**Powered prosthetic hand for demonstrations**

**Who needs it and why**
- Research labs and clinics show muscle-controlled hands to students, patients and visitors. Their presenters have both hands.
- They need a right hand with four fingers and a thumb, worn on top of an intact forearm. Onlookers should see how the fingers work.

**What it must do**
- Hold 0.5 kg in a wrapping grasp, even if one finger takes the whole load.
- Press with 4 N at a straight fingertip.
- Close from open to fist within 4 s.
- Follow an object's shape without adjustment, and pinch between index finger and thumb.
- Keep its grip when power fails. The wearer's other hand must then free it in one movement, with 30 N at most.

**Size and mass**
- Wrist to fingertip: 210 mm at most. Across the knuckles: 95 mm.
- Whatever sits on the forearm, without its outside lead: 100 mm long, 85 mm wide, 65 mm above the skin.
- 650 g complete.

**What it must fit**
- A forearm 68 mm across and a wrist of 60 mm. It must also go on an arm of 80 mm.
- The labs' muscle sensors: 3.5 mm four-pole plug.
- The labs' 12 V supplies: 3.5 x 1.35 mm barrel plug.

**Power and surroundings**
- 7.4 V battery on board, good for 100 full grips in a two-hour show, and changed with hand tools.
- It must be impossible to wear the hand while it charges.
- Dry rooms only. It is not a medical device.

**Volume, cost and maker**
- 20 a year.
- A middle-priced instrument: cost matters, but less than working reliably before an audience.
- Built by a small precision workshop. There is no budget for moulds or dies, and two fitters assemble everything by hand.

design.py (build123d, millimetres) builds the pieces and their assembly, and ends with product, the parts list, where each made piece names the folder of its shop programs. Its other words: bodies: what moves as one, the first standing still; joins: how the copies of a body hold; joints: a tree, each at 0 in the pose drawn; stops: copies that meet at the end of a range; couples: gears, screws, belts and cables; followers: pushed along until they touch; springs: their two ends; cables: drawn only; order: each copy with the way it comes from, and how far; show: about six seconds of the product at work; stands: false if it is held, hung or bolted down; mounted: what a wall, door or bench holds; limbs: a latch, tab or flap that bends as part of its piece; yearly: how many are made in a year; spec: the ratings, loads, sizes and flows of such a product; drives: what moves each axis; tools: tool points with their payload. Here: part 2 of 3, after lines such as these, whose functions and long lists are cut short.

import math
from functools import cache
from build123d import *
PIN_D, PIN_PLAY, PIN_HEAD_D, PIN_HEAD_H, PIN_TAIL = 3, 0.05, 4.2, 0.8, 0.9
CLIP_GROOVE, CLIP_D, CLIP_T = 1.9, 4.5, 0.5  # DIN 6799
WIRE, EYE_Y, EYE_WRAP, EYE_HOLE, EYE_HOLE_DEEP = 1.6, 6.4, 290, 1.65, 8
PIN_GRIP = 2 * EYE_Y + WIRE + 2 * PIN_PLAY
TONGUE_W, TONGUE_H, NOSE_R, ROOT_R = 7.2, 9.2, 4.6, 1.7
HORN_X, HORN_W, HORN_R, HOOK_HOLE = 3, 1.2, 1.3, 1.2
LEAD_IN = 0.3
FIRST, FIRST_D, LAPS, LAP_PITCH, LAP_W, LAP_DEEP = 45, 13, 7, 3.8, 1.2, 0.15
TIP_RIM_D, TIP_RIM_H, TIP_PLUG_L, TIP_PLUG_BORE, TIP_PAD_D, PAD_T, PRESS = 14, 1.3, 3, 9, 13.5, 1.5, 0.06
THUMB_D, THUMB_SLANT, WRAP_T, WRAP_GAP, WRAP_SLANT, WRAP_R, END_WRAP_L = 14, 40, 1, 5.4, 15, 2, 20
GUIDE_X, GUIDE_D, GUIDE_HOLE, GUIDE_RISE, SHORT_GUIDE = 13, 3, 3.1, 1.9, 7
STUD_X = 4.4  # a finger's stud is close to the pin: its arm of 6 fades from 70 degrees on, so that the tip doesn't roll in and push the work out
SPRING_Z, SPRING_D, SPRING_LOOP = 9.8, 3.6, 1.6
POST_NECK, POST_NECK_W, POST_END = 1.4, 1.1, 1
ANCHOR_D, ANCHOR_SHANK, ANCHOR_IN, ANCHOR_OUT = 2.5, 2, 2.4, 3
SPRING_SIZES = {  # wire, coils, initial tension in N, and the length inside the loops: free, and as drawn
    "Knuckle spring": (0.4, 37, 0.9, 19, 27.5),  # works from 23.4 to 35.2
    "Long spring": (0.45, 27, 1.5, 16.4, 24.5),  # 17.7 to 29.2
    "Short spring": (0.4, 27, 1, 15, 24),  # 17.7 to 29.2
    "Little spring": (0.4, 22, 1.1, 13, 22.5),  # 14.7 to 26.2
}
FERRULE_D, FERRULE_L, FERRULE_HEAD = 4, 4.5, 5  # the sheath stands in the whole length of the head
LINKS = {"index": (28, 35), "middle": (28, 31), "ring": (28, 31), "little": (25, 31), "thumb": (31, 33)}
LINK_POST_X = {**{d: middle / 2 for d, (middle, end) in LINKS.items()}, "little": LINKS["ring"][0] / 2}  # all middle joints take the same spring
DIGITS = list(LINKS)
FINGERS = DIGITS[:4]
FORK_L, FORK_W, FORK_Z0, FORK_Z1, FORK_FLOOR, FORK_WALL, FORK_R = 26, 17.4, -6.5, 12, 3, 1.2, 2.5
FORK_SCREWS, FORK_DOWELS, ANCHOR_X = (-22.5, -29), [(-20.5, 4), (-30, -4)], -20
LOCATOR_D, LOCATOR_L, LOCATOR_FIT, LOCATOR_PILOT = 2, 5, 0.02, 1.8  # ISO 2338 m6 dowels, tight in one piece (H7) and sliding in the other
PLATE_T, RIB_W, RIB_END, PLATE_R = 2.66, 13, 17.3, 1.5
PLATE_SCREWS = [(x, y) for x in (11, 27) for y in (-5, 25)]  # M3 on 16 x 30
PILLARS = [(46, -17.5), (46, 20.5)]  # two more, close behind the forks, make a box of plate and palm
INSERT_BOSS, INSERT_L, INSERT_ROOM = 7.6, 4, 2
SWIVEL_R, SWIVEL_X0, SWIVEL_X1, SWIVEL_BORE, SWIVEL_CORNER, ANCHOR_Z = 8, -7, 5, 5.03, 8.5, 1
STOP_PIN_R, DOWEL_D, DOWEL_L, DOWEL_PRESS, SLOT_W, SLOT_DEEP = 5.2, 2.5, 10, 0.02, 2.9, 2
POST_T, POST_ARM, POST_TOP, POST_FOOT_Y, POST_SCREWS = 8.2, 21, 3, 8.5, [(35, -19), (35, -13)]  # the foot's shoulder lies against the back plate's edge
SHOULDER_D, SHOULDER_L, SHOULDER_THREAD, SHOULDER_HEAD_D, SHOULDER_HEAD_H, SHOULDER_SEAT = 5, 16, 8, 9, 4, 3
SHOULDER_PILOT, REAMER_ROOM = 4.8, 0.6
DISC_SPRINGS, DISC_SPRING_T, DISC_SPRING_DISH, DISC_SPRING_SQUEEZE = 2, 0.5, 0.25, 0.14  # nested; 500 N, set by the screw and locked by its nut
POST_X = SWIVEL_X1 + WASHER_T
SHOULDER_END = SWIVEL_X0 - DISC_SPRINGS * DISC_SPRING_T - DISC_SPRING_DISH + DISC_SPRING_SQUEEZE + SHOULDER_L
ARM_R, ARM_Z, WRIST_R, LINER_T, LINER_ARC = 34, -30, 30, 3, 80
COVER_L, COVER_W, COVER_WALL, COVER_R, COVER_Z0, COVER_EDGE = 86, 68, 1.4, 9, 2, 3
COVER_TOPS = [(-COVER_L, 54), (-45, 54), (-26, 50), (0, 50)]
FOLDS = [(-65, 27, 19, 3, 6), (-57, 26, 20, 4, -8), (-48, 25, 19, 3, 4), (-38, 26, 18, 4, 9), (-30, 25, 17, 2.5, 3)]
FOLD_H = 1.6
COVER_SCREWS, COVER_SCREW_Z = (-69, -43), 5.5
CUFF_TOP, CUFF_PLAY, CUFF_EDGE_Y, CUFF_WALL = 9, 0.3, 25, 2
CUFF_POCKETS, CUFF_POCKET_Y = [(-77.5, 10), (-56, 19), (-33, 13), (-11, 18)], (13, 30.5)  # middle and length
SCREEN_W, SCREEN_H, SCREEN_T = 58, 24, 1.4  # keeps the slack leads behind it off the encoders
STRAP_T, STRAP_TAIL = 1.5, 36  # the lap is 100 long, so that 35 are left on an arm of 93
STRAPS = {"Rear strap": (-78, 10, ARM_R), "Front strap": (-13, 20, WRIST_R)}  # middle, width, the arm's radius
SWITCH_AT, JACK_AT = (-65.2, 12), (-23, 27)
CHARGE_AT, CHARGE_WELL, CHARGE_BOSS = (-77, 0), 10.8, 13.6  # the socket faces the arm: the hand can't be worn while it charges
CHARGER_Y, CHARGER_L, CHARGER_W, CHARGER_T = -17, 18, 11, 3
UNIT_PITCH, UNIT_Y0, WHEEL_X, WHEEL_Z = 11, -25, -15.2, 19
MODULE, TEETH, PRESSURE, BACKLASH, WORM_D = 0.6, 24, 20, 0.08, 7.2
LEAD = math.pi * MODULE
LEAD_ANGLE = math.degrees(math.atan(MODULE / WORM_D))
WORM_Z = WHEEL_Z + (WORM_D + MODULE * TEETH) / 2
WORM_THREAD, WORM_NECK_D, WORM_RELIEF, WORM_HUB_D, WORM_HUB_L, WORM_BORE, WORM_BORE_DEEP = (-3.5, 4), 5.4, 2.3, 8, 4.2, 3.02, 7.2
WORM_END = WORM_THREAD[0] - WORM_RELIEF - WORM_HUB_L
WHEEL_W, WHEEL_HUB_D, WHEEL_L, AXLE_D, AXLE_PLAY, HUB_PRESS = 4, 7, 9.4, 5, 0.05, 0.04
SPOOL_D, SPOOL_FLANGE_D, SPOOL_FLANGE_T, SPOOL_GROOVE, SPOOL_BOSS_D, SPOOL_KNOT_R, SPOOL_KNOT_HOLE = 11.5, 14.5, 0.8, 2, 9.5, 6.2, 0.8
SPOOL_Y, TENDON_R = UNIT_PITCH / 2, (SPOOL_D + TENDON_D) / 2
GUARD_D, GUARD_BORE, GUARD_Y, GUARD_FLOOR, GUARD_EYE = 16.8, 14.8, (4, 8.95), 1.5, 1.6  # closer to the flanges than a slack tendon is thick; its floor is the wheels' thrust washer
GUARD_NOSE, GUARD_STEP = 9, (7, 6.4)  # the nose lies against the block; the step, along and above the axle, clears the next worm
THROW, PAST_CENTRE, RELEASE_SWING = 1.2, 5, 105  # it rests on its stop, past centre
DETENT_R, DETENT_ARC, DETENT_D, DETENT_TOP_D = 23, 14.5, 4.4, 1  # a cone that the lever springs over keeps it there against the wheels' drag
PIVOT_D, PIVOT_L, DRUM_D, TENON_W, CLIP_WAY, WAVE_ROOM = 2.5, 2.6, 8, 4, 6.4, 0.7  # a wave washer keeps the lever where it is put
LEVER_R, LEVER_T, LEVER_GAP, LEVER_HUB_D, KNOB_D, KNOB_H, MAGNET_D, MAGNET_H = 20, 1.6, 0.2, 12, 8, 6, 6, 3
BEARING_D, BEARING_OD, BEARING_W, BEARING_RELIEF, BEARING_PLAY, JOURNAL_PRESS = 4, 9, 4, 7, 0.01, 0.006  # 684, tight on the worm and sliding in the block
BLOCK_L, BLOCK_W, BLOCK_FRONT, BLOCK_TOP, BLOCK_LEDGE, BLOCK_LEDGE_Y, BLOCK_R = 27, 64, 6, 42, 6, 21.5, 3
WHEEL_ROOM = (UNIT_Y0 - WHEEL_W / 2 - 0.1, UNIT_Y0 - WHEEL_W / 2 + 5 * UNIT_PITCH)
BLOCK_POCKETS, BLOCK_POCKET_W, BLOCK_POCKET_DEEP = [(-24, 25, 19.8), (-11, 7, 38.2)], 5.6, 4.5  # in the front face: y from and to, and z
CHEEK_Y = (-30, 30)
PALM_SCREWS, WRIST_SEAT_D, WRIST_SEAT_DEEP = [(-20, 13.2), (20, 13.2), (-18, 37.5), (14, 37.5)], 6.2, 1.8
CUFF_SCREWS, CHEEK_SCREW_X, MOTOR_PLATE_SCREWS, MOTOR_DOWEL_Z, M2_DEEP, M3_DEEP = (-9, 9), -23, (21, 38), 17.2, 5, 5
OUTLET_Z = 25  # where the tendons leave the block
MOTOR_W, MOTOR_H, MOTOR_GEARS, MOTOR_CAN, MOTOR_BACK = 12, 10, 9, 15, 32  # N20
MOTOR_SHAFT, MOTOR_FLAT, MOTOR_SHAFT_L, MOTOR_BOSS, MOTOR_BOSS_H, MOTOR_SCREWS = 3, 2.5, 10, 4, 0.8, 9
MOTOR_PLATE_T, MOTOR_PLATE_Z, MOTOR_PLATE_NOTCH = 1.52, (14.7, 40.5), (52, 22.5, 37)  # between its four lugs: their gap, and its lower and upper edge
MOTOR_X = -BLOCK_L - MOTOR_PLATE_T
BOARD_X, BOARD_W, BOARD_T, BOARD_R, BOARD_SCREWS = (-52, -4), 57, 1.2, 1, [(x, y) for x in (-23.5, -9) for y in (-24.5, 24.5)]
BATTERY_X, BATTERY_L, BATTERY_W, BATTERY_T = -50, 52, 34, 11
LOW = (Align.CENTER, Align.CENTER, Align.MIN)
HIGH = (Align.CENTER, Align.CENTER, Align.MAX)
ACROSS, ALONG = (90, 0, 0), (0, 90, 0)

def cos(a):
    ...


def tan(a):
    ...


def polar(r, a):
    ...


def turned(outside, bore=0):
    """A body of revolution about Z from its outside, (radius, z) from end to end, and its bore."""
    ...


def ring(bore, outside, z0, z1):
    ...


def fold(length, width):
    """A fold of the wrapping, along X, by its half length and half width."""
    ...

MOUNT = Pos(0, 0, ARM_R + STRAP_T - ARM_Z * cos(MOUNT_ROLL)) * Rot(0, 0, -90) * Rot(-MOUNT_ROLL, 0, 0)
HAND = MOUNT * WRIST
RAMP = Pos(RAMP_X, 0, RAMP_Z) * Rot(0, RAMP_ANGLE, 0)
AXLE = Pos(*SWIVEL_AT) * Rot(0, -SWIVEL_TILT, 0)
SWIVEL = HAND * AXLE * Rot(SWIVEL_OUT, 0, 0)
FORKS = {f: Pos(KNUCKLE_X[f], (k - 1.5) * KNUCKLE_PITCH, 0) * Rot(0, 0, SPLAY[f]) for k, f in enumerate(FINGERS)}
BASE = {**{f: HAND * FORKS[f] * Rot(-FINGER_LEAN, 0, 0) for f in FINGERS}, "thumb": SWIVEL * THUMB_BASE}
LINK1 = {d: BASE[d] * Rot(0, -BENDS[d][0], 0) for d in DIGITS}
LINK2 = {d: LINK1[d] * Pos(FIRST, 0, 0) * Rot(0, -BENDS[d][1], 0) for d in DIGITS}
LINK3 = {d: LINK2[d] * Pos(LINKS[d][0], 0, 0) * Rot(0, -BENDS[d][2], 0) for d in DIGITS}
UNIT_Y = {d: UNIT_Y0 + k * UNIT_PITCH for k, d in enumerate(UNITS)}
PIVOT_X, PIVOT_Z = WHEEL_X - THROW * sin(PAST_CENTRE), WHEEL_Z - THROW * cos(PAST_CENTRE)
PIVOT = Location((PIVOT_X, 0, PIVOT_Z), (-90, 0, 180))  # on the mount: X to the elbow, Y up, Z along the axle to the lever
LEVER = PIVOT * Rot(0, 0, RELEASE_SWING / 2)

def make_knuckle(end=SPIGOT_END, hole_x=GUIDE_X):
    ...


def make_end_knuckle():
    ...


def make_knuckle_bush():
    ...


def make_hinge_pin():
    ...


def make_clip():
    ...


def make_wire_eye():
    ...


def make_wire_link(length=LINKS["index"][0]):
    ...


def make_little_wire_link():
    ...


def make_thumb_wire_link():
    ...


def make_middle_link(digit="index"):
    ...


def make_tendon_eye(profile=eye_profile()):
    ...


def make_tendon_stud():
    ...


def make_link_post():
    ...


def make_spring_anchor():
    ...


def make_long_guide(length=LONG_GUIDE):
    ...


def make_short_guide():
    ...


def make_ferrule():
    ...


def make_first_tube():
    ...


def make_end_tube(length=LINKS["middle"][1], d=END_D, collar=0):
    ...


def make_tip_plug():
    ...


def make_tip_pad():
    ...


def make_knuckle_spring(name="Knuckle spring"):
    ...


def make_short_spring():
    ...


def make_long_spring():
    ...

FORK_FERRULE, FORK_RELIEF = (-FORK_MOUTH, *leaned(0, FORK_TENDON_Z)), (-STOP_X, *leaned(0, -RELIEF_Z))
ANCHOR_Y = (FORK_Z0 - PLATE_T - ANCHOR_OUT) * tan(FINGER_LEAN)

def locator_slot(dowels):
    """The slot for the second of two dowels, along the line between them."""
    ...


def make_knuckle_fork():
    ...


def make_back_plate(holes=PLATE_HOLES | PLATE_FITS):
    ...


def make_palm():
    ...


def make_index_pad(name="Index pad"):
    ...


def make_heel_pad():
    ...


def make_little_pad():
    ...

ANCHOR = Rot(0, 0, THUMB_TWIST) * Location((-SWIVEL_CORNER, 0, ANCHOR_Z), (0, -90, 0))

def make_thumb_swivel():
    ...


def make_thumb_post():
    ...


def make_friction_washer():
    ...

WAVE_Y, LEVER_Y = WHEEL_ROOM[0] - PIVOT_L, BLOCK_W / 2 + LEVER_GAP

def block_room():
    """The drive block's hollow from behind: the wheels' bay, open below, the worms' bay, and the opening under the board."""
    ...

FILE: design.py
def make_drive_block():
    with BuildPart() as block:
        with BuildSketch(Plane.YZ):
            with Locations((0, CUFF_TOP)):
                Rectangle(BLOCK_W, BLOCK_TOP - CUFF_TOP, align=(Align.CENTER, Align.MIN))
        extrude(amount=-BLOCK_L)
        with BuildSketch(Plane.YZ.offset(-BLOCK_FRONT)):
            add(block_room())
        extrude(amount=-BLOCK_L, mode=Mode.SUBTRACT)
        with Locations(*[Location((-BLOCK_FRONT, y, WORM_Z), (0, -90, 0)) for y in UNIT_Y.values()]):
            CounterSinkHole((BEARING_OD + BEARING_PLAY) / 2, BEARING_OD / 2 + LEAD_IN, BEARING_W, 90)
            Hole(BEARING_RELIEF / 2, BLOCK_FRONT)
        with Locations(*[Location((0, y + SPOOL_Y, OUTLET_Z), ALONG) for y in UNIT_Y.values()]):
            CounterSinkHole(GUIDE_HOLE / 2, GUIDE_D / 2 + LEAD_IN, BLOCK_FRONT, 90)
        with BuildSketch(Plane.YZ):
            for y0, y1, z in BLOCK_POCKETS:
                SlotCenterPoint(((y0 + y1) / 2, z), (y1, z), BLOCK_POCKET_W)
        extrude(amount=-BLOCK_POCKET_DEEP, mode=Mode.SUBTRACT)
        with Locations(*[Location((-BLOCK_FRONT, y, z), ALONG) for y, z in PALM_SCREWS]):
            Cylinder(1.7, BLOCK_FRONT, align=LOW, mode=Mode.SUBTRACT)
            Cylinder(WRIST_SEAT_D / 2, WRIST_SEAT_DEEP, align=LOW, mode=Mode.SUBTRACT)
        with Locations(PIVOT * Pos(0, 0, BLOCK_W / 2)):
            CounterSinkHole(DRUM_D / 2, DRUM_D / 2 + LEAD_IN, BLOCK_W / 2, 90)
            Hole(PIVOT_D / 2)
        with BuildSketch(Plane(PIVOT).offset(WAVE_Y)):  # the axle's clip slides in from below
            SlotCenterPoint((0, -WHEEL_Z), (0, 0), CLIP_WAY)
        extrude(amount=-BLOCK_FRONT, mode=Mode.SUBTRACT)
        with Locations(*[Location((-BLOCK_L, y, MOTOR_DOWEL_Z), ALONG) for y in CHEEK_Y]):
            Hole(LOCATOR_D / 2, LOCATOR_L - MOTOR_PLATE_T)
            Hole(LOCATOR_PILOT / 2, LOCATOR_L - MOTOR_PLATE_T + REAMER_ROOM)
        with Locations(*[Location((-BLOCK_L, y, z), ALONG) for y in CHEEK_Y for z in MOTOR_PLATE_SCREWS]):
            Hole(1, M2_DEEP)  # M2
        with Locations(*[(CHEEK_SCREW_X, y, CUFF_TOP) for y in CHEEK_Y]):
            Hole(1, M2_DEEP)  # M2
        with Locations(*[(-BLOCK_FRONT / 2, y, CUFF_TOP) for y in CUFF_SCREWS]):
            Hole(1.5, M3_DEEP)  # M3
        with Locations(*[(x, y, BLOCK_TOP) for x, y in BOARD_SCREWS]):
            Hole(1, BLOCK_LEDGE)  # M2
    return block.part


def worm_profile():
    hub, neck, tip, seat = WORM_HUB_D / 2, WORM_NECK_D / 2, WORM_D / 2 + MODULE, -BLOCK_FRONT - WHEEL_X
    journal, (z0, z1) = (BEARING_D + JOURNAL_PRESS) / 2, WORM_THREAD
    return [(journal - LEAD_IN, seat + BEARING_W), (journal, seat + BEARING_W - LEAD_IN), (journal, seat), (neck, seat), (neck, z1), (tip, z1), (tip, z0), (neck, z0),
            (neck, z0 - WORM_RELIEF), (hub, z0 - WORM_RELIEF), (hub, WORM_END)]


WORM_ROOT = WORM_D / 2 - 1.25 * MODULE
WORM_SCREW_Z = WORM_END + WORM_HUB_L / 2


def make_worm():
    top = WORM_D / 2 + 1.5 * MODULE
    gap = lambda r: LEAD / 4 + (r - WORM_D / 2) * tan(PRESSURE)
    with BuildPart() as groove:
        with BuildLine() as turn:
            Helix(LEAD, LEAD, WORM_D / 2)
        with BuildSketch(Plane.XZ):
            Polygon((WORM_ROOT, -gap(WORM_ROOT)), (top, -gap(top)), (top, gap(top)), (WORM_ROOT, gap(WORM_ROOT)), align=None)
        sweep(path=turn.wire(), is_frenet=True)
    with BuildPart() as thread:
        with Locations((0, 0, WORM_THREAD[0])):
            Cylinder(WORM_D / 2 + MODULE, WORM_THREAD[1] - WORM_THREAD[0], rotation=(0, 0, 100), align=LOW)
        for k in range(-3, 3):
            with Locations((0, 0, k * LEAD)):
                add(groove.part, mode=Mode.SUBTRACT)
    with BuildPart() as worm:
        add(turned([p for p in worm_profile() if p[0] < WORM_D / 2 + MODULE]))
        add(thread.part)
        with Locations(Location((0, 0, WORM_END), (180, 0, 0))):
            CounterSinkHole(WORM_BORE / 2, WORM_BORE / 2 + LEAD_IN, WORM_BORE_DEEP, 90)
        with Locations((0, 0, WORM_SCREW_Z)):
            Cylinder(1, WORM_HUB_D, rotation=(0, -90, 0), align=LOW, mode=Mode.SUBTRACT)  # M2
    return worm.part


def tooth_gap():
    """The corners of one gap between involute teeth, which lies about the X axis."""
    pitch = MODULE * TEETH / 2
    base, involute = pitch * cos(PRESSURE), lambda a: math.tan(a) - a
    half = lambda r: math.degrees((LEAD / 4 + BACKLASH / 2) / pitch - involute(math.radians(PRESSURE)) + involute(math.acos(base / max(r, base))))
    return [[polar(r, side * half(r)) for r in (pitch - 1.25 * MODULE, base, pitch + MODULE / 4, pitch + 1.2 * MODULE)] for side in (-1, 1)]


def make_worm_wheel():
    twist = math.degrees(WHEEL_W * tan(LEAD_ANGLE) / (MODULE * TEETH / 2))
    with BuildSketch() as gap:
        with BuildLine():
            low, high = tooth_gap()
            for flank in (low, high):
                ThreePointArc(*flank[1:])
            Polyline(low[1], low[0], high[0], high[1])
            Line(low[3], high[3])
        make_face()
    with BuildSketch() as teeth:
        Circle(MODULE * (TEETH / 2 + 1))
        with PolarLocations(0, TEETH):
            add(gap.sketch, mode=Mode.SUBTRACT)
    with BuildPart() as wheel:
        add(Solid.extrude_linear_with_rotation(teeth.face().moved(Location((0, 0, -WHEEL_W / 2), (0, 0, -twist / 2))), (0, 0, 0), (0, 0, WHEEL_W), twist))
        with Locations((0, 0, WHEEL_W / 2)):
            Cylinder((WHEEL_HUB_D + HUB_PRESS) / 2, WHEEL_L - WHEEL_W, align=LOW)
        chamfer(wheel.faces().sort_by(Axis.Z)[-1].edges(), LEAD_IN)
        Hole(AXLE_D / 2)
    return wheel.part


def spool_profile():
    flange, core, inner = SPOOL_FLANGE_D / 2, SPOOL_D / 2, SPOOL_GROOVE / 2
    outer, boss = inner + SPOOL_FLANGE_T, WHEEL_W / 2 - SPOOL_Y
    return [(SPOOL_BOSS_D / 2, boss), (SPOOL_BOSS_D / 2, -outer), (flange, -outer), (flange, -inner), (core, -inner), (core, inner), (flange, inner), (flange, outer)]


def make_spool():
    with BuildPart() as spool:
        add(turned(spool_profile(), WHEEL_HUB_D))
        with Locations((SPOOL_KNOT_R, 0, 0)):
            Cylinder(SPOOL_KNOT_HOLE / 2, SPOOL_D, align=HIGH, mode=Mode.SUBTRACT)  # the tendon is knotted behind this hole
    return spool.part


@cache
def guard_outline():
    """Along the axle, with X to the elbow and Y toward the worm."""
    with BuildSketch() as outline:
        Circle(GUARD_D / 2)
        Rectangle(GUARD_NOSE, GUARD_D, align=(Align.MAX, Align.CENTER))
        fillet(outline.vertices().filter_by(lambda v: v.X < -1), ROOT_R)
    return outline.sketch


def make_spool_guard():
    with BuildPart() as guard:
        with BuildSketch(Plane.XY.offset(GUARD_Y[0])):
            add(guard_outline())
        extrude(amount=GUARD_Y[1] - GUARD_Y[0])
        Cylinder(GUARD_BORE / 2, GUARD_Y[1] - GUARD_FLOOR, align=LOW, mode=Mode.SUBTRACT)
        with Locations((0, 0, GUARD_Y[1])):
            CounterSinkHole(AXLE_D / 2, AXLE_D / 2 + LEAD_IN, counter_sink_angle=90)
        with Locations((0, GUARD_STEP[1], GUARD_STEP[0])):
            Box(2 * GUARD_D, GUARD_D, GUARD_D, align=(Align.CENTER, Align.MIN, Align.MIN), mode=Mode.SUBTRACT)
        with Locations(Location((0, TENDON_R, SPOOL_Y), ALONG)):
            Cylinder(GUARD_EYE / 2, GUARD_D, align=HIGH, mode=Mode.SUBTRACT)
    return guard.part


CRANK = polar(THROW, 90 + PAST_CENTRE - RELEASE_SWING / 2)
AXLE_GROOVE = (WAVE_Y - WAVE_ROOM - CLIP_T, WAVE_Y - WAVE_ROOM + PIN_PLAY)


def pivot_profile():
    r, end = (PIVOT_D - AXLE_PLAY) / 2, AXLE_GROOVE[0] - PIN_TAIL
    return [(r - LEAD_IN, end), (r, end + LEAD_IN), (r, WHEEL_ROOM[0])]


def make_wheel_axle():
    with BuildPart() as axle:
        add(turned(pivot_profile()))
        add(ring(CLIP_GROOVE, DRUM_D, *AXLE_GROOVE), mode=Mode.SUBTRACT)
        with Locations((*CRANK, WHEEL_ROOM[0])):
            Cylinder((AXLE_D - AXLE_PLAY) / 2, WHEEL_ROOM[1] - WHEEL_ROOM[0] + LEVER_GAP, align=LOW)
        add(ring(0, DRUM_D - AXLE_PLAY, WHEEL_ROOM[1] + LEVER_GAP, LEVER_Y + LEVER_T))
        with Locations(*[(0, side * (TENON_W + DRUM_D) / 2, LEVER_Y) for side in (-1, 1)]):
            Box(2 * DRUM_D, DRUM_D, DRUM_D, align=LOW, mode=Mode.SUBTRACT)  # flats for the lever
    return axle.part


def lever_outline(play=0):
    hub, knob, lean = LEVER_HUB_D / 2 + play, KNOB_D / 2 + play, math.degrees(math.acos((LEVER_HUB_D - KNOB_D) / 2 / LEVER_R))
    with BuildSketch() as outline:
        with BuildLine():
            back, front = CenterArc((0, 0), hub, lean, 360 - 2 * lean), CenterArc((LEVER_R, 0), knob, -lean, 2 * lean)
            Line(back @ 1, front @ 0)
            Line(front @ 1, back @ 0)
        make_face()
    return outline.sketch


def make_release_lever():
    with BuildPart() as lever:
        with BuildSketch():
            add(lever_outline())
            with BuildSketch(mode=Mode.SUBTRACT):
                Circle(DRUM_D / 2 + PIN_PLAY)
                Rectangle(2 * DRUM_D, TENON_W + 2 * PIN_PLAY, mode=Mode.INTERSECT)
        extrude(amount=LEVER_T)
        with Locations((LEVER_R, 0, 0)):
            Cylinder(KNOB_D / 2, KNOB_H, align=LOW)
            Hole(MAGNET_D / 2 + PIN_PLAY, MAGNET_H)  # a magnet tells the board that the wheels are in mesh
        fillet(lever.edges().group_by(Axis.Z)[-1], PLATE_R)
    return lever.part


@cache
def lever_room(rim=0):
    """What the lever sweeps; its ends are the lever's stops."""
    reach = LEVER_R + KNOB_D / 2 + CUFF_PLAY + rim
    with BuildSketch() as room:
        with BuildLine():
            arc = CenterArc((0, 0), reach, -RELEASE_SWING / 2, RELEASE_SWING)
            Polyline(arc @ 1, (0, 0), arc @ 0)
        make_face()
        for side in (-1, 1):
            add(lever_outline(rim), rotation=side * RELEASE_SWING / 2)
            with Locations(polar(LEVER_R, side * RELEASE_SWING / 2)):
                Circle(KNOB_D / 2 + LEVER_GAP + rim)
        Circle(LEVER_HUB_D / 2 + CUFF_PLAY)
    return room.sketch


MOTOR_PLATE_HOLES = {1.8: [(y, WORM_Z + side * MOTOR_SCREWS / 2) for y in UNIT_Y.values() for side in (-1, 1)], 2.2: [(y, z) for y in CHEEK_Y for z in MOTOR_PLATE_SCREWS]}
MOTOR_DOWELS = [(y, MOTOR_DOWEL_Z) for y in CHEEK_Y]
MOTOR_PLATE_FITS = {MOTOR_BOSS + LOCATOR_FIT: [(y, WORM_Z) for y in UNIT_Y.values()], LOCATOR_D + LOCATOR_FIT: MOTOR_DOWELS[:1]}  # pilots and dowels line each motor up with its bearing


def make_motor_plate(holes=MOTOR_PLATE_HOLES | MOTOR_PLATE_FITS, slotted=True):
    gap, low, high = MOTOR_PLATE_NOTCH
    with BuildPart() as plate:
        with BuildSketch():
            with Locations((0, sum(MOTOR_PLATE_Z) / 2)):
                RectangleRounded(BLOCK_W, MOTOR_PLATE_Z[1] - MOTOR_PLATE_Z[0], PLATE_R)
            with Locations((0, low - gap / 2), (0, high + gap / 2)):
                RectangleRounded(gap, gap, PLATE_R, mode=Mode.SUBTRACT)
            for d, places in holes.items():
                with Locations(*places):
                    Circle(d / 2, mode=Mode.SUBTRACT)
            if slotted:
                add(locator_slot(MOTOR_DOWELS), mode=Mode.SUBTRACT)
        extrude(amount=MOTOR_PLATE_T)
    return plate.part


def make_board():
    with BuildPart() as board:
        with BuildSketch():
            with Locations((sum(BOARD_X) / 2, 0)):
                RectangleRounded(BOARD_X[1] - BOARD_X[0], BOARD_W, BOARD_R)
            with Locations(*BOARD_SCREWS):
                Circle(1.1, mode=Mode.SUBTRACT)
        extrude(amount=BOARD_T)
    return board.part


# Cuff and cover
CUFF_L, CUFF_W, BED_R = COVER_L - COVER_WALL - CUFF_PLAY, COVER_W - 2 * COVER_WALL - 2 * CUFF_PLAY, ARM_R + LINER_T
CHEEK_SEAT, CUFF_SEAT = 5, 7.2  # screw heads under the drive block
CHEEK_WELL, CUFF_WELL = 4.4, 6  # their wells are open toward the cover's skirt and the wrist, where no wall has room
BAY_FRONT, SCREEN_X = BATTERY_X + BATTERY_W / 2 + CUFF_PLAY, BATTERY_X - BATTERY_W / 2 - 3 * CUFF_PLAY
LEAD_WAY = (12, 6)  # y and width of the slot in the screen for the pack's leads


def make_cuff():
    edge = ARM_Z + math.sqrt(BED_R**2 - CUFF_EDGE_Y**2)
    with BuildPart() as cuff:
        with BuildSketch(Plane.YZ):
            Polygon((0, edge), (CUFF_EDGE_Y + 1, edge), (COVER_W / 2, COVER_Z0 - 2), (COVER_W / 2, COVER_Z0), (0, COVER_Z0), align=None)
            mirror(about=Plane.YZ)
        extrude(amount=-COVER_L)
        with BuildSketch(Plane.XY.offset(COVER_Z0)):
            RectangleRounded(CUFF_L, CUFF_W, PLATE_R, align=(Align.MAX, Align.CENTER))
        extrude(amount=CUFF_TOP - COVER_Z0)
        with Locations((0, 0, ARM_Z)):
            Cylinder(BED_R, 3 * COVER_L, rotation=ALONG, mode=Mode.SUBTRACT)
        with BuildPart(mode=Mode.SUBTRACT):  # pockets beside the crown
            for x, length in CUFF_POCKETS:
                with Locations(*[(x, side * sum(CUFF_POCKET_Y) / 2, 0) for side in (-1, 1)]):
                    Box(length, CUFF_POCKET_Y[1] - CUFF_POCKET_Y[0], CUFF_TOP, align=LOW)
            with Locations((0, 0, ARM_Z)):
                Cylinder(BED_R + CUFF_WALL, 3 * COVER_L, rotation=ALONG, mode=Mode.SUBTRACT)
        with Locations((BAY_FRONT + CUFF_WALL / 2, 0, CUFF_TOP)):
            Box(CUFF_WALL, BATTERY_W / 2, 2 * CUFF_WALL, align=LOW)  # the battery's bay
        with BuildSketch(Plane.YZ.offset(SCREEN_X)):
            with Locations((0, CUFF_TOP + SCREEN_H / 2)):
                Rectangle(SCREEN_W, SCREEN_H)
            with Locations((LEAD_WAY[0], CUFF_TOP + BATTERY_T / 4)):
                Rectangle(LEAD_WAY[1], SCREEN_H, align=(Align.CENTER, Align.MIN), mode=Mode.SUBTRACT)
        extrude(amount=-SCREEN_T)
        with Locations((*CHARGE_AT, CUFF_TOP)):
            Cylinder(CHARGE_BOSS / 2, CUFF_WALL, align=LOW)
            Cylinder(CHARGE_WELL / 2, CUFF_TOP, align=HIGH, mode=Mode.SUBTRACT)
            Hole(4.1)  # M8 neck
        with BuildSketch(Plane(PIVOT).offset(BLOCK_W / 2 - CUFF_PLAY)):
            add(lever_room())
        extrude(amount=KNOB_H, mode=Mode.SUBTRACT)
        with Locations(*[(-BLOCK_FRONT / 2, y, CUFF_TOP) for y in CUFF_SCREWS]):
            Hole(1.7)
        with BuildSketch(Plane.XY.offset(CUFF_SEAT)):
            with Locations(*[(0, y) for y in CUFF_SCREWS]):
                SlotCenterToCenter(BLOCK_FRONT, CUFF_WELL)
        extrude(amount=-CUFF_TOP, mode=Mode.SUBTRACT)
        with Locations(*[(CHEEK_SCREW_X, y, CHEEK_SEAT) for y in CHEEK_Y]):
            Hole(1.1)
            Cylinder(CHEEK_WELL / 2, 2 * CUFF_TOP, align=HIGH, mode=Mode.SUBTRACT)
        with Locations(*[(CHEEK_SCREW_X, y + math.copysign(CHEEK_WELL / 2, y), COVER_Z0) for y in CHEEK_Y]):
            Box(CHEEK_WELL, CHEEK_WELL, CHEEK_SEAT - COVER_Z0, align=LOW, mode=Mode.SUBTRACT)
        with Locations(*[Location((x, side * CUFF_W / 2, COVER_SCREW_Z), ACROSS) for x in COVER_SCREWS for side in (-1, 1)]):
            Hole(1.75, INSERT_L + 1)
    return cuff.part


def cover_body(wall):
    with BuildPart() as body:
        for x, top in COVER_TOPS:
            with BuildSketch(Plane.YZ.offset(max(x, wall - COVER_L))):
                with Locations((0, top - wall)):
                    RectangleRounded(COVER_W - 2 * wall, top + 2 * COVER_R, COVER_R - wall, align=(Align.CENTER, Align.MAX))
        loft(ruled=True)
        fillet(body.faces().sort_by(Axis.X)[0].edges(), COVER_EDGE - wall)
    return body.part


def make_cover():
    with BuildPart() as cover:
        add(cover_body(0))
        for x, z, length, width, lean in FOLDS:
            with Locations(*[Location((x, side * (COVER_W / 2 + FOLD_H - width), z), (0, lean - 90, 0)) for side in (-1, 1)]):
                add(fold(length, width))
        add(cover_body(COVER_WALL), mode=Mode.SUBTRACT)
        with BuildSketch(Plane(PIVOT).offset(COVER_W / 2)):  # the lever lies in a recess, whose floor is the drive block further forward
            add(lever_room(COVER_WALL))
            with Locations((PIVOT_X - MOTOR_X + CUFF_WALL, CUFF_TOP + CUFF_PLAY - PIVOT_Z)):
                Rectangle(COVER_L, COVER_L, align=(Align.MIN, Align.MIN), mode=Mode.INTERSECT)
        extrude(amount=(BLOCK_W - COVER_W) / 2 - COVER_WALL)
        with BuildSketch(Plane(PIVOT).offset(BLOCK_W / 2 - CUFF_PLAY)):
            add(lever_room())
            with Locations((-LEVER_HUB_D / 2 - CUFF_PLAY, 0)):
                Rectangle(LEVER_R + (LEVER_HUB_D + KNOB_D) / 2, WHEEL_Z, align=(Align.MIN, Align.MAX))  # open below, so that the cover lifts off
        extrude(amount=KNOB_H, mode=Mode.SUBTRACT)
        with Locations(LEVER * Pos(*polar(DETENT_R, -DETENT_ARC), COVER_W / 2)):
            Cone(DETENT_D / 2, DETENT_TOP_D / 2, (COVER_W - BLOCK_W) / 2 + CUFF_PLAY, align=HIGH)  # the lever's detent
        split(bisect_by=Plane.XY.offset(COVER_Z0))
        with Locations((0, 0, ARM_Z)):
            Cylinder(BED_R, 3 * COVER_L, rotation=ALONG, mode=Mode.SUBTRACT)
        with Locations((*SWITCH_AT, COVER_TOPS[0][1])):
            Box(13, 19.4, 3 * COVER_WALL, mode=Mode.SUBTRACT)  # rocker switch, cut-out 19.2 x 13
        with Locations(Location((-COVER_L, *JACK_AT), ALONG)):
            Hole(3.1, 2 * COVER_WALL)
        with Locations(*[Location((x, 0, COVER_SCREW_Z), ACROSS) for x in COVER_SCREWS]):
            Hole(1.4)
    return cover.part


def make_liner():
    with BuildPart() as liner:
        with BuildSketch(Plane.YZ):
            with Locations((0, ARM_Z)):
                Circle(BED_R)
                Circle(ARM_R, mode=Mode.SUBTRACT)
                Polygon((0, 0), polar(2 * BED_R, 90 - LINER_ARC / 2), polar(2 * BED_R, 90 + LINER_ARC / 2), align=None, mode=Mode.INTERSECT)
        extrude(amount=-COVER_L)
        with Locations(CHARGE_AT):
            Hole(CHARGE_WELL / 2)
    return liner.part


def strap_run(name):
    """The strap's inside, from the cover's top round the arm, back over its own end and down the side: straights and (radius, angle) bends."""
    x, width, arm = STRAPS[name]
    top = COVER_TOPS[0][1] if x < COVER_TOPS[1][0] else COVER_TOPS[-1][1]
    y, centre, hugs = COVER_W / 2 - COVER_R, ARM_Z + ARM_R - arm, arm < COVER_W / 2
    rise = (COVER_Z0 - 2 if hugs else top - COVER_R) - centre
    lean = math.degrees(math.asin((arm - COVER_R) / math.hypot(y, rise)) - math.atan2(y, rise))
    free = math.sqrt(y * y + rise * rise - (arm - COVER_R) ** 2)
    down = [(COVER_R, 90), top - COVER_R - COVER_Z0 + 2, (COVER_R, -lean), free] if hugs else [(COVER_R, 90 - lean), free]
    up = [*down[:1:-1], down[1] + STRAP_T + PIN_PLAY, down[0]]
    return (y, top), [2 * y, *down, (arm, 180 + 2 * lean), *up, 2 * y, (COVER_R + STRAP_T + PIN_PLAY, down[0][1]), STRAP_TAIL]


def make_rear_strap(name="Rear strap"):
    (y, top), run = strap_run(name)
    with BuildPart() as strap:
        with BuildSketch(Plane.YZ):
            with BuildLine():
                ends = []
                for out in (0, STRAP_T):
                    at, way = Vector(-y, top + out), Vector(1, 0)
                    for step in run:
                        edge = JernArc(at, way, step[0] + out, -step[1]) if isinstance(step, tuple) else Line(at, at + way * step)
                        at, way = edge @ 1, edge % 1
                    ends.append(at)
                Line(*ends)
                Line((-y, top), (-y, top + STRAP_T))
            make_face()
        extrude(amount=STRAPS[name][1] / 2, both=True)
    return strap.part


def make_front_strap():
    return make_rear_strap("Front strap")


# Bought parts
def socket_head(d, length, head_d, head_h, key, dome=0.1):
    with BuildPart() as screw:
        Cylinder(head_d / 2, head_h, align=LOW)
        fillet(screw.edges().group_by(Axis.Z)[-1], dome * head_h)
        with BuildSketch(Plane.XY.offset(head_h)):
            RegularPolygon(key / 2, 6, major_radius=False)
        extrude(amount=-0.6 * head_h, mode=Mode.SUBTRACT)
        Cylinder(d / 2, length, align=HIGH)
        chamfer(screw.edges().group_by(Axis.Z)[0], 0.12 * d)
    return screw.part


def make_m2_screw(length=5):
    with BuildPart() as screw:  # ISO 7045
        Cylinder(2, 1.6, align=LOW)
        fillet(screw.edges().group_by(Axis.Z)[-1], 0.8)
        with Locations((0, 0, 1.6)):
            for turn in (0, 90):
                Box(2, 0.5, 0.9, rotation=(0, 0, turn), align=HIGH, mode=Mode.SUBTRACT)
        Cylinder(1, length, align=HIGH)
        chamfer(screw.edges().group_by(Axis.Z)[0], 0.24)
    return screw.part


def make_set_screw(length=3):
    with BuildPart() as screw:  # ISO 4026, M2
        Cylinder(1, length, align=HIGH)
        chamfer(screw.edges().group_by(Axis.Z)[0], 0.24)
        with BuildSketch():
            RegularPolygon(0.45, 6, major_radius=False)
        extrude(amount=-1.2, mode=Mode.SUBTRACT)
    return screw.part


def hexagon_nut(d, flats, height):
    with BuildPart() as nut:
        with BuildSketch():
            RegularPolygon(flats / 2, 6, major_radius=False)
            Circle(d / 2, mode=Mode.SUBTRACT)
        extrude(amount=height)
    return nut.part


def make_dowel(d=DOWEL_D, length=DOWEL_L):
    with BuildPart() as dowel:
        Cylinder(d / 2, length, align=LOW)
        chamfer(dowel.edges().filter_by(GeomType.CIRCLE), 0.2)
    return dowel.part


def make_shoulder_screw():
    with BuildPart() as screw:
        with Locations((0, 0, SHOULDER_L)):
            add(socket_head(SHOULDER_D, SHOULDER_L, SHOULDER_HEAD_D, SHOULDER_HEAD_H, 2.5))
        Cylinder(SHOULDER_D / 2, 1, align=LOW)
        add(turned([(0, 0), (1.5, 0), (1.5, -2), (2, -2), (2, 0.4 - SHOULDER_THREAD), (1.6, -SHOULDER_THREAD), (0, -SHOULDER_THREAD)]))
    return screw.part


def make_disc_spring():
    bore, rim = 2.6, 5  # DIN 2093 A10, drawn free; the screw's head flattens the stack by its squeeze
    return turned([(bore, DISC_SPRING_DISH), (rim, 0), (rim, DISC_SPRING_T), (bore, DISC_SPRING_DISH + DISC_SPRING_T)], 2 * bore)


def make_motor():
    end = -MOTOR_GEARS - MOTOR_CAN
    with BuildPart() as motor:
        Box(MOTOR_W, MOTOR_H, 1.5, align=HIGH)  # the gearbox's plates and posts
        with Locations((0, 0, 1 - MOTOR_GEARS)):
            Box(MOTOR_W, MOTOR_H, 1, align=HIGH)
        with Locations(*[(side * (MOTOR_W / 2 - 1.1), side * (1.1 - MOTOR_H / 2), -0.5) for side in (-1, 1)]):
            Cylinder(1, MOTOR_GEARS - 1, align=HIGH)
        with Locations((-1.8, -1.8, 0.8 - MOTOR_GEARS)):
            Cylinder(2.9, 3.2, align=LOW)  # a middle gear
        Cylinder(MOTOR_BOSS / 2, MOTOR_BOSS_H, align=LOW)
        Cylinder(MOTOR_SHAFT / 2 + 0.03, 4, mode=Mode.SUBTRACT)
        with Locations((-MOTOR_SCREWS / 2, 0, 0), (MOTOR_SCREWS / 2, 0, 0)):
            Cylinder(0.8, 4, mode=Mode.SUBTRACT)
        with BuildSketch(Plane.XY.offset(-MOTOR_GEARS)):
            Circle(MOTOR_W / 2)
            Rectangle(MOTOR_W + 1, MOTOR_H, mode=Mode.INTERSECT)
        extrude(amount=-MOTOR_CAN)
        with Locations((0, 0, end)):
            Cylinder(2.5, 1, align=HIGH)
        with Locations((-4, 0, end), (4, 0, end)):
            Box(0.4, 1.8, 3, align=HIGH)  # terminals
        with Locations((0, 0, end - 2)):
            Box(MOTOR_W, MOTOR_H, 1, align=HIGH)  # the encoder's board
            Cylinder(0.5, 4, align=HIGH)
        with Locations((0, 0, -MOTOR_BACK)):
            Cylinder(3.8, 3, align=LOW)  # its magnet
    return motor.part


def make_motor_shaft():
    with BuildPart() as shaft:
        with Locations((0, 0, -4.5)):
            Cylinder(MOTOR_SHAFT / 2, MOTOR_SHAFT_L + 4.5, align=LOW)
            Cylinder(3.6, 2.8, align=LOW)  # the last gear
        with Locations((MOTOR_SHAFT / 2 - MOTOR_FLAT, 0, MOTOR_BOSS_H + 0.2)):
            Box(MOTOR_SHAFT, MOTOR_SHAFT, MOTOR_SHAFT_L, align=(Align.MAX, Align.CENTER, Align.MIN), mode=Mode.SUBTRACT)
    return shaft.part


def make_battery():
    with BuildPart() as pack:
        Box(BATTERY_W, BATTERY_L, BATTERY_T, align=LOW)
        fillet(pack.edges().filter_by(Axis.Y), 2)
    return pack.part


def make_charger():
    with BuildPart() as charger:
        Box(CHARGER_T, CHARGER_L, CHARGER_W, align=(Align.MAX, Align.CENTER, Align.MIN))
        fillet(charger.edges().filter_by(Axis.X), 1)
    return charger.part


ROCKER_SWITCH_L = 21  # rim length, in front of the panel
ROCKER_SWITCH_W = 15  # rim width
ROCKER_SWITCH_RIM = 2  # rim thickness
ROCKER_SWITCH_CUT_L = 19.2  # cut-out length
ROCKER_SWITCH_CUT_W = 13  # cut-out width
ROCKER_SWITCH_PANEL_MIN = 0.8  # thinnest panel
ROCKER_SWITCH_PANEL_MAX = 2.5  # thickest panel
ROCKER_SWITCH_DEPTH = 12.5  # body depth behind the panel's front, without the tabs
ROCKER_SWITCH_TILT = 10  # tilt of the rocker to either side
ROCKER_SWITCH_TAB_W = 4.8  # width of the push-on tabs
ROCKER_SWITCH_TAB_L = 7.5  # length of the tabs
ROCKER_SWITCH_TABS = [[0, 0], [7, 0]]  # tabs' places, x and y


def make_rocker_switch_housing():
    with BuildPart() as housing:
        with Locations((0, 0, ROCKER_SWITCH_RIM / 2)):
            Box(ROCKER_SWITCH_L, ROCKER_SWITCH_W, ROCKER_SWITCH_RIM)
        fillet(housing.edges().filter_by(Axis.Z), 1)
        chamfer(housing.faces().sort_by(Axis.Z)[-1].edges(), 0.5)
        with Locations((0, 0, -ROCKER_SWITCH_DEPTH / 2)):
            Box(ROCKER_SWITCH_CUT_L - 0.3, ROCKER_SWITCH_CUT_W - 0.3, ROCKER_SWITCH_DEPTH)
        with BuildSketch(Plane.XZ):  # snap wedges at both ends; their slopes take every panel thickness
            end = ROCKER_SWITCH_CUT_L / 2 - 0.2
            Polygon((end, -ROCKER_SWITCH_PANEL_MIN), (end + 0.75, -ROCKER_SWITCH_PANEL_MAX - 0.4), (end, -ROCKER_SWITCH_DEPTH * 0.65), align=None)
            mirror(about=Plane.YZ)
        extrude(amount=ROCKER_SWITCH_CUT_W * 0.22, both=True)
        with Locations((0, 0, -2.5 - ROCKER_SWITCH_L / 10)):  # well for the rocker
            Box(ROCKER_SWITCH_CUT_L - 2.3, ROCKER_SWITCH_CUT_W - 1.7, ROCKER_SWITCH_L, align=(Align.CENTER, Align.CENTER, Align.MIN), mode=Mode.SUBTRACT)
        with Locations(Location((0, 0, ROCKER_SWITCH_RIM / 2), (90, 0, 0))):
            Cylinder(0.65, ROCKER_SWITCH_CUT_W - 0.8, mode=Mode.SUBTRACT)  # the rocker's pivots snap in here
        with Locations(*[(x, y, -ROCKER_SWITCH_DEPTH - ROCKER_SWITCH_TAB_L / 2) for x, y in ROCKER_SWITCH_TABS]):
            Box(0.8, ROCKER_SWITCH_TAB_W, ROCKER_SWITCH_TAB_L)
        with Locations(*[Location((x, y, -ROCKER_SWITCH_DEPTH - ROCKER_SWITCH_TAB_L * 0.6), (0, 90, 0)) for x, y in ROCKER_SWITCH_TABS]):
            Cylinder(ROCKER_SWITCH_TAB_W / 7, 2, mode=Mode.SUBTRACT)
    return housing.part


def make_rocker_switch_rocker():
    r, slope = ROCKER_SWITCH_CUT_L / 2 - 1.3, math.tan(math.radians(ROCKER_SWITCH_TILT))
    top = ROCKER_SWITCH_RIM / 2 + 0.3  # height of the V's bottom above the pivot
    with BuildPart() as level:
        with BuildSketch(Plane.XZ):
            Circle(r)
            Polygon((0, top), (r, top + r * slope), (r, -2), (-r, -2), (-r, top + r * slope), align=None, mode=Mode.INTERSECT)
        extrude(amount=ROCKER_SWITCH_CUT_W / 2 - 1, both=True)
        with Locations(Location((0, 0, 0), (90, 0, 0))):
            Cylinder(0.6, ROCKER_SWITCH_CUT_W - 0.9)
        with BuildSketch(Plane(Location((0.55 * r, 0, top + 0.55 * r * slope), (0, -ROCKER_SWITCH_TILT, 0)))):
            Rectangle(r * 0.4, 0.6)  # I: on
        extrude(amount=-0.2, mode=Mode.SUBTRACT)
        with BuildSketch(Plane(Location((-0.55 * r, 0, top + 0.55 * r * slope), (0, ROCKER_SWITCH_TILT, 0)))):
            Circle(r * 0.2)  # O: off
            Circle(r * 0.2 - 0.5, mode=Mode.SUBTRACT)
        extrude(amount=-0.2, mode=Mode.SUBTRACT)
    with BuildPart() as rocker:
        with Locations(Location((0, 0, ROCKER_SWITCH_RIM / 2), (0, -ROCKER_SWITCH_TILT, 0))):
            add(level.part)
    return rocker.part


JACK_NECK, JACK_DEEP, PLUG_L, PLUG_D, PLUG_ARM, PLUG_PIN = 4.5, 13.5, 22, 8, 9, 13.8

def make_jack():
    with BuildPart() as socket:
        Box(9, 10.5, 10, align=HIGH)
        Cylinder(3, JACK_NECK, align=LOW)
        with Locations((0, 0, JACK_NECK)):
            Hole(1.8, 14)
        with Locations((0, 0, -JACK_DEEP)):
            with GridLocations(5.6, 8, 2, 2):
                Box(1.2, 0.3, 3.5, align=LOW)
    return socket.part


def make_plug():
    with BuildPart() as plug:
        Cylinder(PLUG_D / 2, PLUG_L, align=LOW)
        fillet(plug.edges().group_by(Axis.Z)[-1], 3)
        with Locations((0, 0, PLUG_L - PLUG_D / 2 - 1)):
            Cone(3.4, 2.8, PLUG_ARM, rotation=ALONG, align=LOW)
        Cylinder(1.75, PLUG_PIN, align=HIGH)  # 3.5 mm jack
    return plug.part


DC_PANEL_SOCKET_PIN = 1.3  # centre pin
DC_PANEL_SOCKET_MOUTH = 3.9  # opening for the plug
DC_PANEL_SOCKET_FLANGE = 10.2  # flange diameter
DC_PANEL_SOCKET_FLANGE_H = 1.5  # flange height
DC_PANEL_SOCKET_NECK = 8  # major diameter of the neck's thread
DC_PANEL_SOCKET_FLATS = 7.3  # across the neck's two flats
DC_PANEL_SOCKET_LEN = 12  # neck length behind the panel's front
DC_PANEL_SOCKET_DEEP = 9  # depth that the plug enters
DC_PANEL_SOCKET_PANEL = 2  # panel thickness as drawn
DC_PANEL_SOCKET_NUT = 10  # nut, across flats
DC_PANEL_SOCKET_NUT_H = 2  # nut height
DC_PANEL_SOCKET_TAGS = [[0, 0], [0, -2.6], [0, 2.6]]  # solder tags, as [x, y]: centre pin, sleeve, switch
DC_PANEL_SOCKET_TAG = [1.6, 0.3, 5]  # tag: width, thickness, length


def make_dc_panel_socket_body():
    with BuildPart() as body:
        Cylinder(DC_PANEL_SOCKET_NECK / 2, DC_PANEL_SOCKET_LEN, align=(Align.CENTER, Align.CENTER, Align.MAX))
        Box(DC_PANEL_SOCKET_NECK, DC_PANEL_SOCKET_FLATS, 2 * DC_PANEL_SOCKET_LEN, mode=Mode.INTERSECT)  # two flats keep it from turning
        Cylinder(DC_PANEL_SOCKET_FLANGE / 2, DC_PANEL_SOCKET_FLANGE_H, align=(Align.CENTER, Align.CENTER, Align.MIN))
        chamfer(body.edges().group_by(Axis.Z)[-1], 0.5)
        with Locations((0, 0, DC_PANEL_SOCKET_FLANGE_H)):
            Cylinder(DC_PANEL_SOCKET_MOUTH / 2, DC_PANEL_SOCKET_DEEP, align=(Align.CENTER, Align.CENTER, Align.MAX), mode=Mode.SUBTRACT)
    return body.part


def make_dc_panel_socket_metal():
    wide, thick, long = DC_PANEL_SOCKET_TAG
    with BuildPart() as metal:
        with Locations((0, 0, DC_PANEL_SOCKET_FLANGE_H - DC_PANEL_SOCKET_DEEP)):
            Cylinder(DC_PANEL_SOCKET_PIN / 2, DC_PANEL_SOCKET_DEEP - 1, align=(Align.CENTER, Align.CENTER, Align.MIN))
        fillet(metal.edges().group_by(Axis.Z)[-1], 0.3 * DC_PANEL_SOCKET_PIN)
        for x, y in DC_PANEL_SOCKET_TAGS:
            with Locations((x, y, -DC_PANEL_SOCKET_LEN - long / 2)):
                Box(wide, thick, long)
            with Locations(Location((x, y, -DC_PANEL_SOCKET_LEN - 0.65 * long), (90, 0, 0))):
                Cylinder(0.28 * wide, 2, mode=Mode.SUBTRACT)  # wire eye
    return metal.part


def make_dc_panel_socket_nut():
    with BuildPart() as nut:
        with BuildSketch(Plane.XY.offset(-DC_PANEL_SOCKET_PANEL)):
            RegularPolygon(DC_PANEL_SOCKET_NUT / 2, 6, major_radius=False, rotation=30)
            Circle(DC_PANEL_SOCKET_NECK / 2 + 0.02, mode=Mode.SUBTRACT)
        extrude(amount=-DC_PANEL_SOCKET_NUT_H)
    return nut.part


# Places
def point(frame, *at):
    return tuple((frame * Pos(*at)).position)


def way(frame, *direction):
    return tuple(Vector(point(frame, *direction)) - frame.position)


def spring_hooks(d, joint):
    """Where a joint's spring hooks: in the knuckle's horn, and round the neck of a post or an anchor."""
    horn, side = point(KNUCKLES[d][joint], HORN_X, 0, -SPRING_Z), 1 if joint == 1 else -1
    if joint:
        return horn, point(LINK_POSTS[d], side * POST_NECK / 2, 0, side * POST_NECK_W / 6 - SPRING_Z)
    return horn, point(ANCHORS[d], -POST_NECK / 2, 0, ANCHOR_OUT)


def spring_size(d, joint):
    if d == "thumb":
        return "Long spring"
    return ("Knuckle spring", "Long spring", "Little spring" if d == "little" else "Short spring")[joint]


def spring_place(d, joint):
    a, b = map(Vector, spring_hooks(d, joint))
    across = (b - a).cross(Vector(way(BASE[d], 0, 1, 0)).cross(b - a))
    return Plane((a + b) / 2, x_dir=across, z_dir=b - a).location * Pos(0, 0, -SPRING_SIZES[spring_size(d, joint)][-1] / 2)


KNUCKLES = {d: [LINK1[d], LINK1[d] * Pos(FIRST, 0, 0) * Rot(0, 0, 180), LINK3[d]] for d in DIGITS}
HINGES = {d: [BASE[d], LINK2[d], LINK2[d] * Pos(LINKS[d][0], 0, 0)] for d in DIGITS}
JOINTS = [(d, j) for d in DIGITS for j in range(3)]
HEAD_SIDE = {d: 1 if d == "thumb" else -1 for d in DIGITS}
PINS = {(d, j): HINGES[d][j] * Location((0, HEAD_SIDE[d] * PIN_GRIP / 2, 0), (HEAD_SIDE[d] * 90, 0, 0)) for d, j in JOINTS}
CLIPS = {(d, j): PINS[d, j] * Location((0, 0, PIN_GRIP), (0, 0, -90 * HEAD_SIDE[d])) for d, j in JOINTS}
SPRINGS = {name: [at for at in JOINTS if spring_size(*at) == name] for name in SPRING_SIZES}
TUBE, SIDEWAYS, UPSIDE_DOWN = Rot(*ALONG), Rot(*ACROSS), Rot(180, 0, 0)
SIDES = (-1, 1)
MIDDLES = {d: LINK2[d] * Pos(LINKS[d][0] / 2, 0, 0) for d in DIGITS}
LINK_POSTS = {d: LINK2[d] * Pos(LINK_POST_X[d], 0, 0) for d in DIGITS}
LONG_KNUCKLES = [(d, j) for d, j in JOINTS if j < 2 or d == "thumb"]
TIPS = {d: LINK3[d] * TUBE * Pos(0, 0, LINKS[d][1] - PAD_T - TIP_RIM_H) for d in FINGERS}
EYES = {d: [at * Pos(GUIDE_X, 0, FIRST_D / 2) for at in KNUCKLES[d][:2]] for d in DIGITS}
STUDS = {**{f: LINK3[f] * Pos(STUD_X, 0, TONGUE_H / 2) for f in FINGERS}, "thumb": LINK3["thumb"] * Pos(GUIDE_X, 0, THUMB_D / 2)}
POST = HAND * AXLE
PLATE = HAND * Pos(0, 0, FORK_Z0 - PLATE_T)
ANCHORS = {**{f: PLATE * FORKS[f] * Pos(ANCHOR_X, ANCHOR_Y) * UPSIDE_DOWN for f in FINGERS}, "thumb": SWIVEL * ANCHOR}
WORMS = {d: MOUNT * Pos(WHEEL_X, UNIT_Y[d], WORM_Z) * TUBE for d in DIGITS}
MOTORS = {d: WORMS[d] * Pos(0, 0, MOTOR_X - WHEEL_X) for d in DIGITS}
BEARINGS = {d: WORMS[d] * Pos(0, 0, -BLOCK_FRONT - WHEEL_X) for d in DIGITS}
WHEELS = {d: MOUNT * Pos(WHEEL_X, UNIT_Y[d], WHEEL_Z) * Rot(-90, 0, 0) * Rot(0, 0, 180 / TEETH) for d in DIGITS}
GUARDS = {d: MOUNT * Pos(WHEEL_X, UNIT_Y[d], WHEEL_Z) * Rot(-90, 0, 180) for d in DIGITS}
OUTLETS = {d: MOUNT * Pos(-FERRULE_L, UNIT_Y[d] + SPOOL_Y, OUTLET_Z) * TUBE for d in DIGITS}
RELEASE = MOUNT * LEVER
SWITCH = MOUNT * Pos(*SWITCH_AT, COVER_TOPS[0][1]) * Rot(0, 0, 90)
JACK = MOUNT * Location((-COVER_L, *JACK_AT), (0, -90, 0))
CHARGE = MOUNT * Pos(*CHARGE_AT, CUFF_TOP) * UPSIDE_DOWN
PLUG = JACK * Pos(0, 0, JACK_NECK - COVER_WALL) * Rot(0, 0, -145)
COVER_FIXINGS = [MOUNT * Location((x, 0, COVER_SCREW_Z), (-side * 90, 0, 0)) for x in COVER_SCREWS for side in SIDES]
PALM_FIXINGS = [MOUNT * Location((0, y, z), (0, -90, 0)) for y, z in PALM_SCREWS]

if __name__ == "__main__":
    knuckle, bush, pin, clip, wire_eye, wire_link, middle_link = make_knuckle(), make_knuckle_bush(), make_hinge_pin(), make_clip(), make_wire_eye(), make_wire_link(), make_middle_link()
    little_wire, thumb_wire, tendon_eye, link_post, long_guide, short_guide = make_little_wire_link(), make_thumb_wire_link(), make_tendon_eye(), make_link_post(), make_long_guide(), make_short_guide()
    first_tube, end_tube, tip_plug, tip_pad, stud, fork = make_first_tube(), make_end_tube(), make_tip_plug(), make_tip_pad(), make_tendon_stud(), make_knuckle_fork()
    knuckle_spring, short_spring, long_spring = make_knuckle_spring(), make_short_spring(), make_long_spring()
    end_knuckle, anchor, ferrule, locator = make_end_knuckle(), make_spring_anchor(), make_ferrule(), make_dowel(LOCATOR_D, LOCATOR_L)
    worm, wheel, spool, guard, motor, shaft = make_worm(), make_worm_wheel(), make_spool(), make_spool_guard(), make_motor(), make_motor_shaft()
    inner, outer = ring(BEARING_D, 5.6, 0, BEARING_W), ring(5.7, BEARING_OD, 0, BEARING_W)
    m2, m2_fork, m2_long, set_screw, m16, disc_spring = make_m2_screw(), make_m2_screw(6), make_m2_screw(8), make_set_screw(), socket_head(1.6, 3, 3, 1.6, 1.5), make_disc_spring()
    m25, m3, m3_long = socket_head(2.5, 6, 4.7, 1.4, 1.5, 0.8), socket_head(3, 6, 5.7, 1.65, 2, 0.8), socket_head(3, 8, 5.7, 1.65, 2, 0.8)
    insert3, insert25 = ring(3, 4, -INSERT_L, 0), ring(2.5, 3.5, -INSERT_L, 0)

    assembly = Compound(children=[
        MOUNT * make_cuff(),  # Cuff-1
        MOUNT * make_cover(),  # Cover-1
        MOUNT * make_liner(),  # Liner-1
        MOUNT * Pos(STRAPS["Rear strap"][0], 0, 0) * make_rear_strap(),  # Rear strap-1
        MOUNT * Pos(STRAPS["Front strap"][0], 0, 0) * make_front_strap(),  # Front strap-1
        *[at * Pos(0, 0, CUFF_W / 2) * insert25 for at in COVER_FIXINGS],  # Cover insert
        *[at * Pos(0, 0, COVER_W / 2) * m25 for at in COVER_FIXINGS],  # Cover screw
        MOUNT * Pos(BATTERY_X, 0, CUFF_TOP) * make_battery(),  # Battery-1
        SWITCH * make_rocker_switch_housing(),  # Switch-1
        SWITCH * make_rocker_switch_rocker(),  # Rocker-1
        JACK * Pos(0, 0, -COVER_WALL) * make_jack(),  # Sensor socket-1
        JACK * hexagon_nut(6, 8, 1.8),  # Sensor socket nut-1
        PLUG * make_plug(),  # Sensor plug-1
        CHARGE * make_dc_panel_socket_body(),  # Charging socket-1
        CHARGE * make_dc_panel_socket_metal(),  # Charging contacts-1
        CHARGE * Pos(0, 0, DC_PANEL_SOCKET_PANEL - CUFF_WALL) * make_dc_panel_socket_nut(),  # Charging socket nut-1
        MOUNT * Pos(SCREEN_X - SCREEN_T, CHARGER_Y, CUFF_TOP) * make_charger(),  # Charger-1
        MOUNT * make_drive_block(),  # Drive block-1
        *[MOUNT * Pos(-BLOCK_FRONT / 2, y, CUFF_SEAT) * UPSIDE_DOWN * m3 for y in CUFF_SCREWS],  # Cuff screw
        *[MOUNT * Pos(CHEEK_SCREW_X, y, CHEEK_SEAT) * UPSIDE_DOWN * m2_long for y in CHEEK_Y],  # Cheek screw
        RELEASE * make_wheel_axle(),  # Wheel axle-1
        RELEASE * Pos(0, 0, LEVER_Y) * make_release_lever(),  # Release lever-1
        RELEASE * Pos(LEVER_R, 0, LEVER_Y) * make_dowel(MAGNET_D, MAGNET_H),  # Lever magnet-1
        RELEASE * Pos(0, 0, WAVE_Y - WAVE_ROOM) * ring(2.7, 6, 0, 0.5),  # Wave washer-1
        MOUNT * PIVOT * Location((0, 0, AXLE_GROOVE[0]), (0, 0, 90)) * clip,  # Axle clip-1
        *[WHEELS[d] * wheel for d in DIGITS],  # Worm wheel
        *[WHEELS[d] * Pos(0, 0, SPOOL_Y) * spool for d in DIGITS],  # Spool
        *[GUARDS[d] * guard for d in DIGITS],  # Spool guard
        *[BEARINGS[d] * outer for d in DIGITS],  # Bearing outer ring
        *[BEARINGS[d] * inner for d in DIGITS],  # Bearing inner ring
        *[WORMS[d] * worm for d in DIGITS],  # Worm
        *[WORMS[d] * Location((MOTOR_SHAFT / 2 - MOTOR_FLAT - 3, 0, WORM_SCREW_Z), (0, -90, 0)) * set_screw for d in DIGITS],  # Worm set screw
        *[MOTORS[d] * motor for d in DIGITS],  # Gearmotor
        *[MOTORS[d] * shaft for d in DIGITS],  # Gearmotor shaft
        *[MOTORS[d] * Pos(side * MOTOR_SCREWS / 2, 0, MOTOR_PLATE_T) * m16 for d in DIGITS for side in SIDES],  # Motor screw
        MOUNT * Plane.YZ.offset(MOTOR_X).location * make_motor_plate(),  # Motor plate-1
        *[MOUNT * Location((MOTOR_X, y, MOTOR_DOWEL_Z), ALONG) * locator for y in CHEEK_Y],  # Motor plate dowel
        *[MOUNT * Location((MOTOR_X, y, z), (0, -90, 0)) * m2 for y in CHEEK_Y for z in MOTOR_PLATE_SCREWS],  # Motor plate screw
        MOUNT * Pos(0, 0, BLOCK_TOP) * make_board(),  # Board-1
        *[MOUNT * Pos(x, y, BLOCK_TOP + BOARD_T) * m2 for x, y in BOARD_SCREWS],  # Board screw
        *[OUTLETS[f] * UPSIDE_DOWN * ferrule for f in FINGERS],  # Ferrule
        *[HAND * FORKS[f] * Location(FORK_FERRULE, ALONG) * ferrule for f in FINGERS],  # Ferrule
        HAND * make_palm(),  # Palm-1
        *[at * insert3 for at in PALM_FIXINGS],  # Palm insert
        *[HAND * Pos(x, y, FORK_Z0) * UPSIDE_DOWN * insert3 for x, y in PLATE_SCREWS + PILLARS],  # Palm insert
        *[at * Pos(0, 0, BLOCK_FRONT - WRIST_SEAT_DEEP) * m3_long for at in PALM_FIXINGS],  # Wrist screw
        HAND * RAMP * make_index_pad(),  # Index pad-1
        HAND * RAMP * make_heel_pad(),  # Heel pad-1
        HAND * RAMP * make_little_pad(),  # Little pad-1
        PLATE * make_back_plate(),  # Back plate-1
        *[PLATE * Pos(x, y, 0) * UPSIDE_DOWN * m3 for x, y in PLATE_SCREWS + PILLARS],  # Plate screw
        *[HAND * FORKS[f] * fork for f in FINGERS],  # Knuckle fork
        *[PLATE * FORKS[f] * Pos(x, 0, 0) * UPSIDE_DOWN * m2_fork for f in FINGERS for x in FORK_SCREWS],  # Fork screw
        *[PLATE * FORKS[f] * Pos(*at) * locator for f in FINGERS for at in FORK_DOWELS],  # Fork dowel
        POST * make_thumb_post(),  # Thumb post-1
        *[PLATE * Pos(x, y, 0) * UPSIDE_DOWN * m25 for x, y in POST_SCREWS],  # Post screw
        POST * Location((SWIVEL_X1 + 0.3 - SLOT_DEEP, 0, STOP_PIN_R), ALONG) * make_dowel(),  # Stop pin-1
        SWIVEL * make_thumb_swivel(),  # Thumb swivel-1
        POST * Location((SWIVEL_X1, 0, 0), ALONG) * make_friction_washer(),  # Friction washer-1
        *[POST * Location((SWIVEL_X0 - k * DISC_SPRING_T, 0, 0), (0, -90, 0)) * disc_spring for k in range(DISC_SPRINGS)],  # Disc spring
        POST * Location((SHOULDER_END, 0, 0), (0, -90, 0)) * make_shoulder_screw(),  # Shoulder screw-1
        POST * Location((POST_X + POST_T, 0, 0), (0, 90, 30)) * hexagon_nut(4, 7, 2),  # Swivel nut-1
        *[ANCHORS[d] * anchor for d in DIGITS],  # Spring anchor
        *[BASE[d] * Pos(0, side * EYE_Y, 0) * Rot(90 * side if d == "thumb" else 90, 0, 0) * wire_eye for d in DIGITS for side in SIDES],  # Wire eye
        *[KNUCKLES[d][j] * knuckle for d, j in LONG_KNUCKLES],  # Knuckle
        *[LINK3[f] * end_knuckle for f in FINGERS],  # End knuckle
        *[KNUCKLES[d][j] * Location((0, side * TONGUE_W / 2, 0), (-side * 90, 0, 0)) * bush for d, j in JOINTS for side in SIDES],  # Knuckle bush
        *[PINS[at] * pin for at in JOINTS],  # Hinge pin
        *[CLIPS[at] * clip for at in JOINTS],  # Pin clip
        *[at * tendon_eye for d in DIGITS for at in EYES[d]],  # Tendon eye
        *[STUDS[d] * stud for d in DIGITS],  # Tendon stud
        *[LINK1[d] * TUBE * first_tube for d in DIGITS],  # First tube
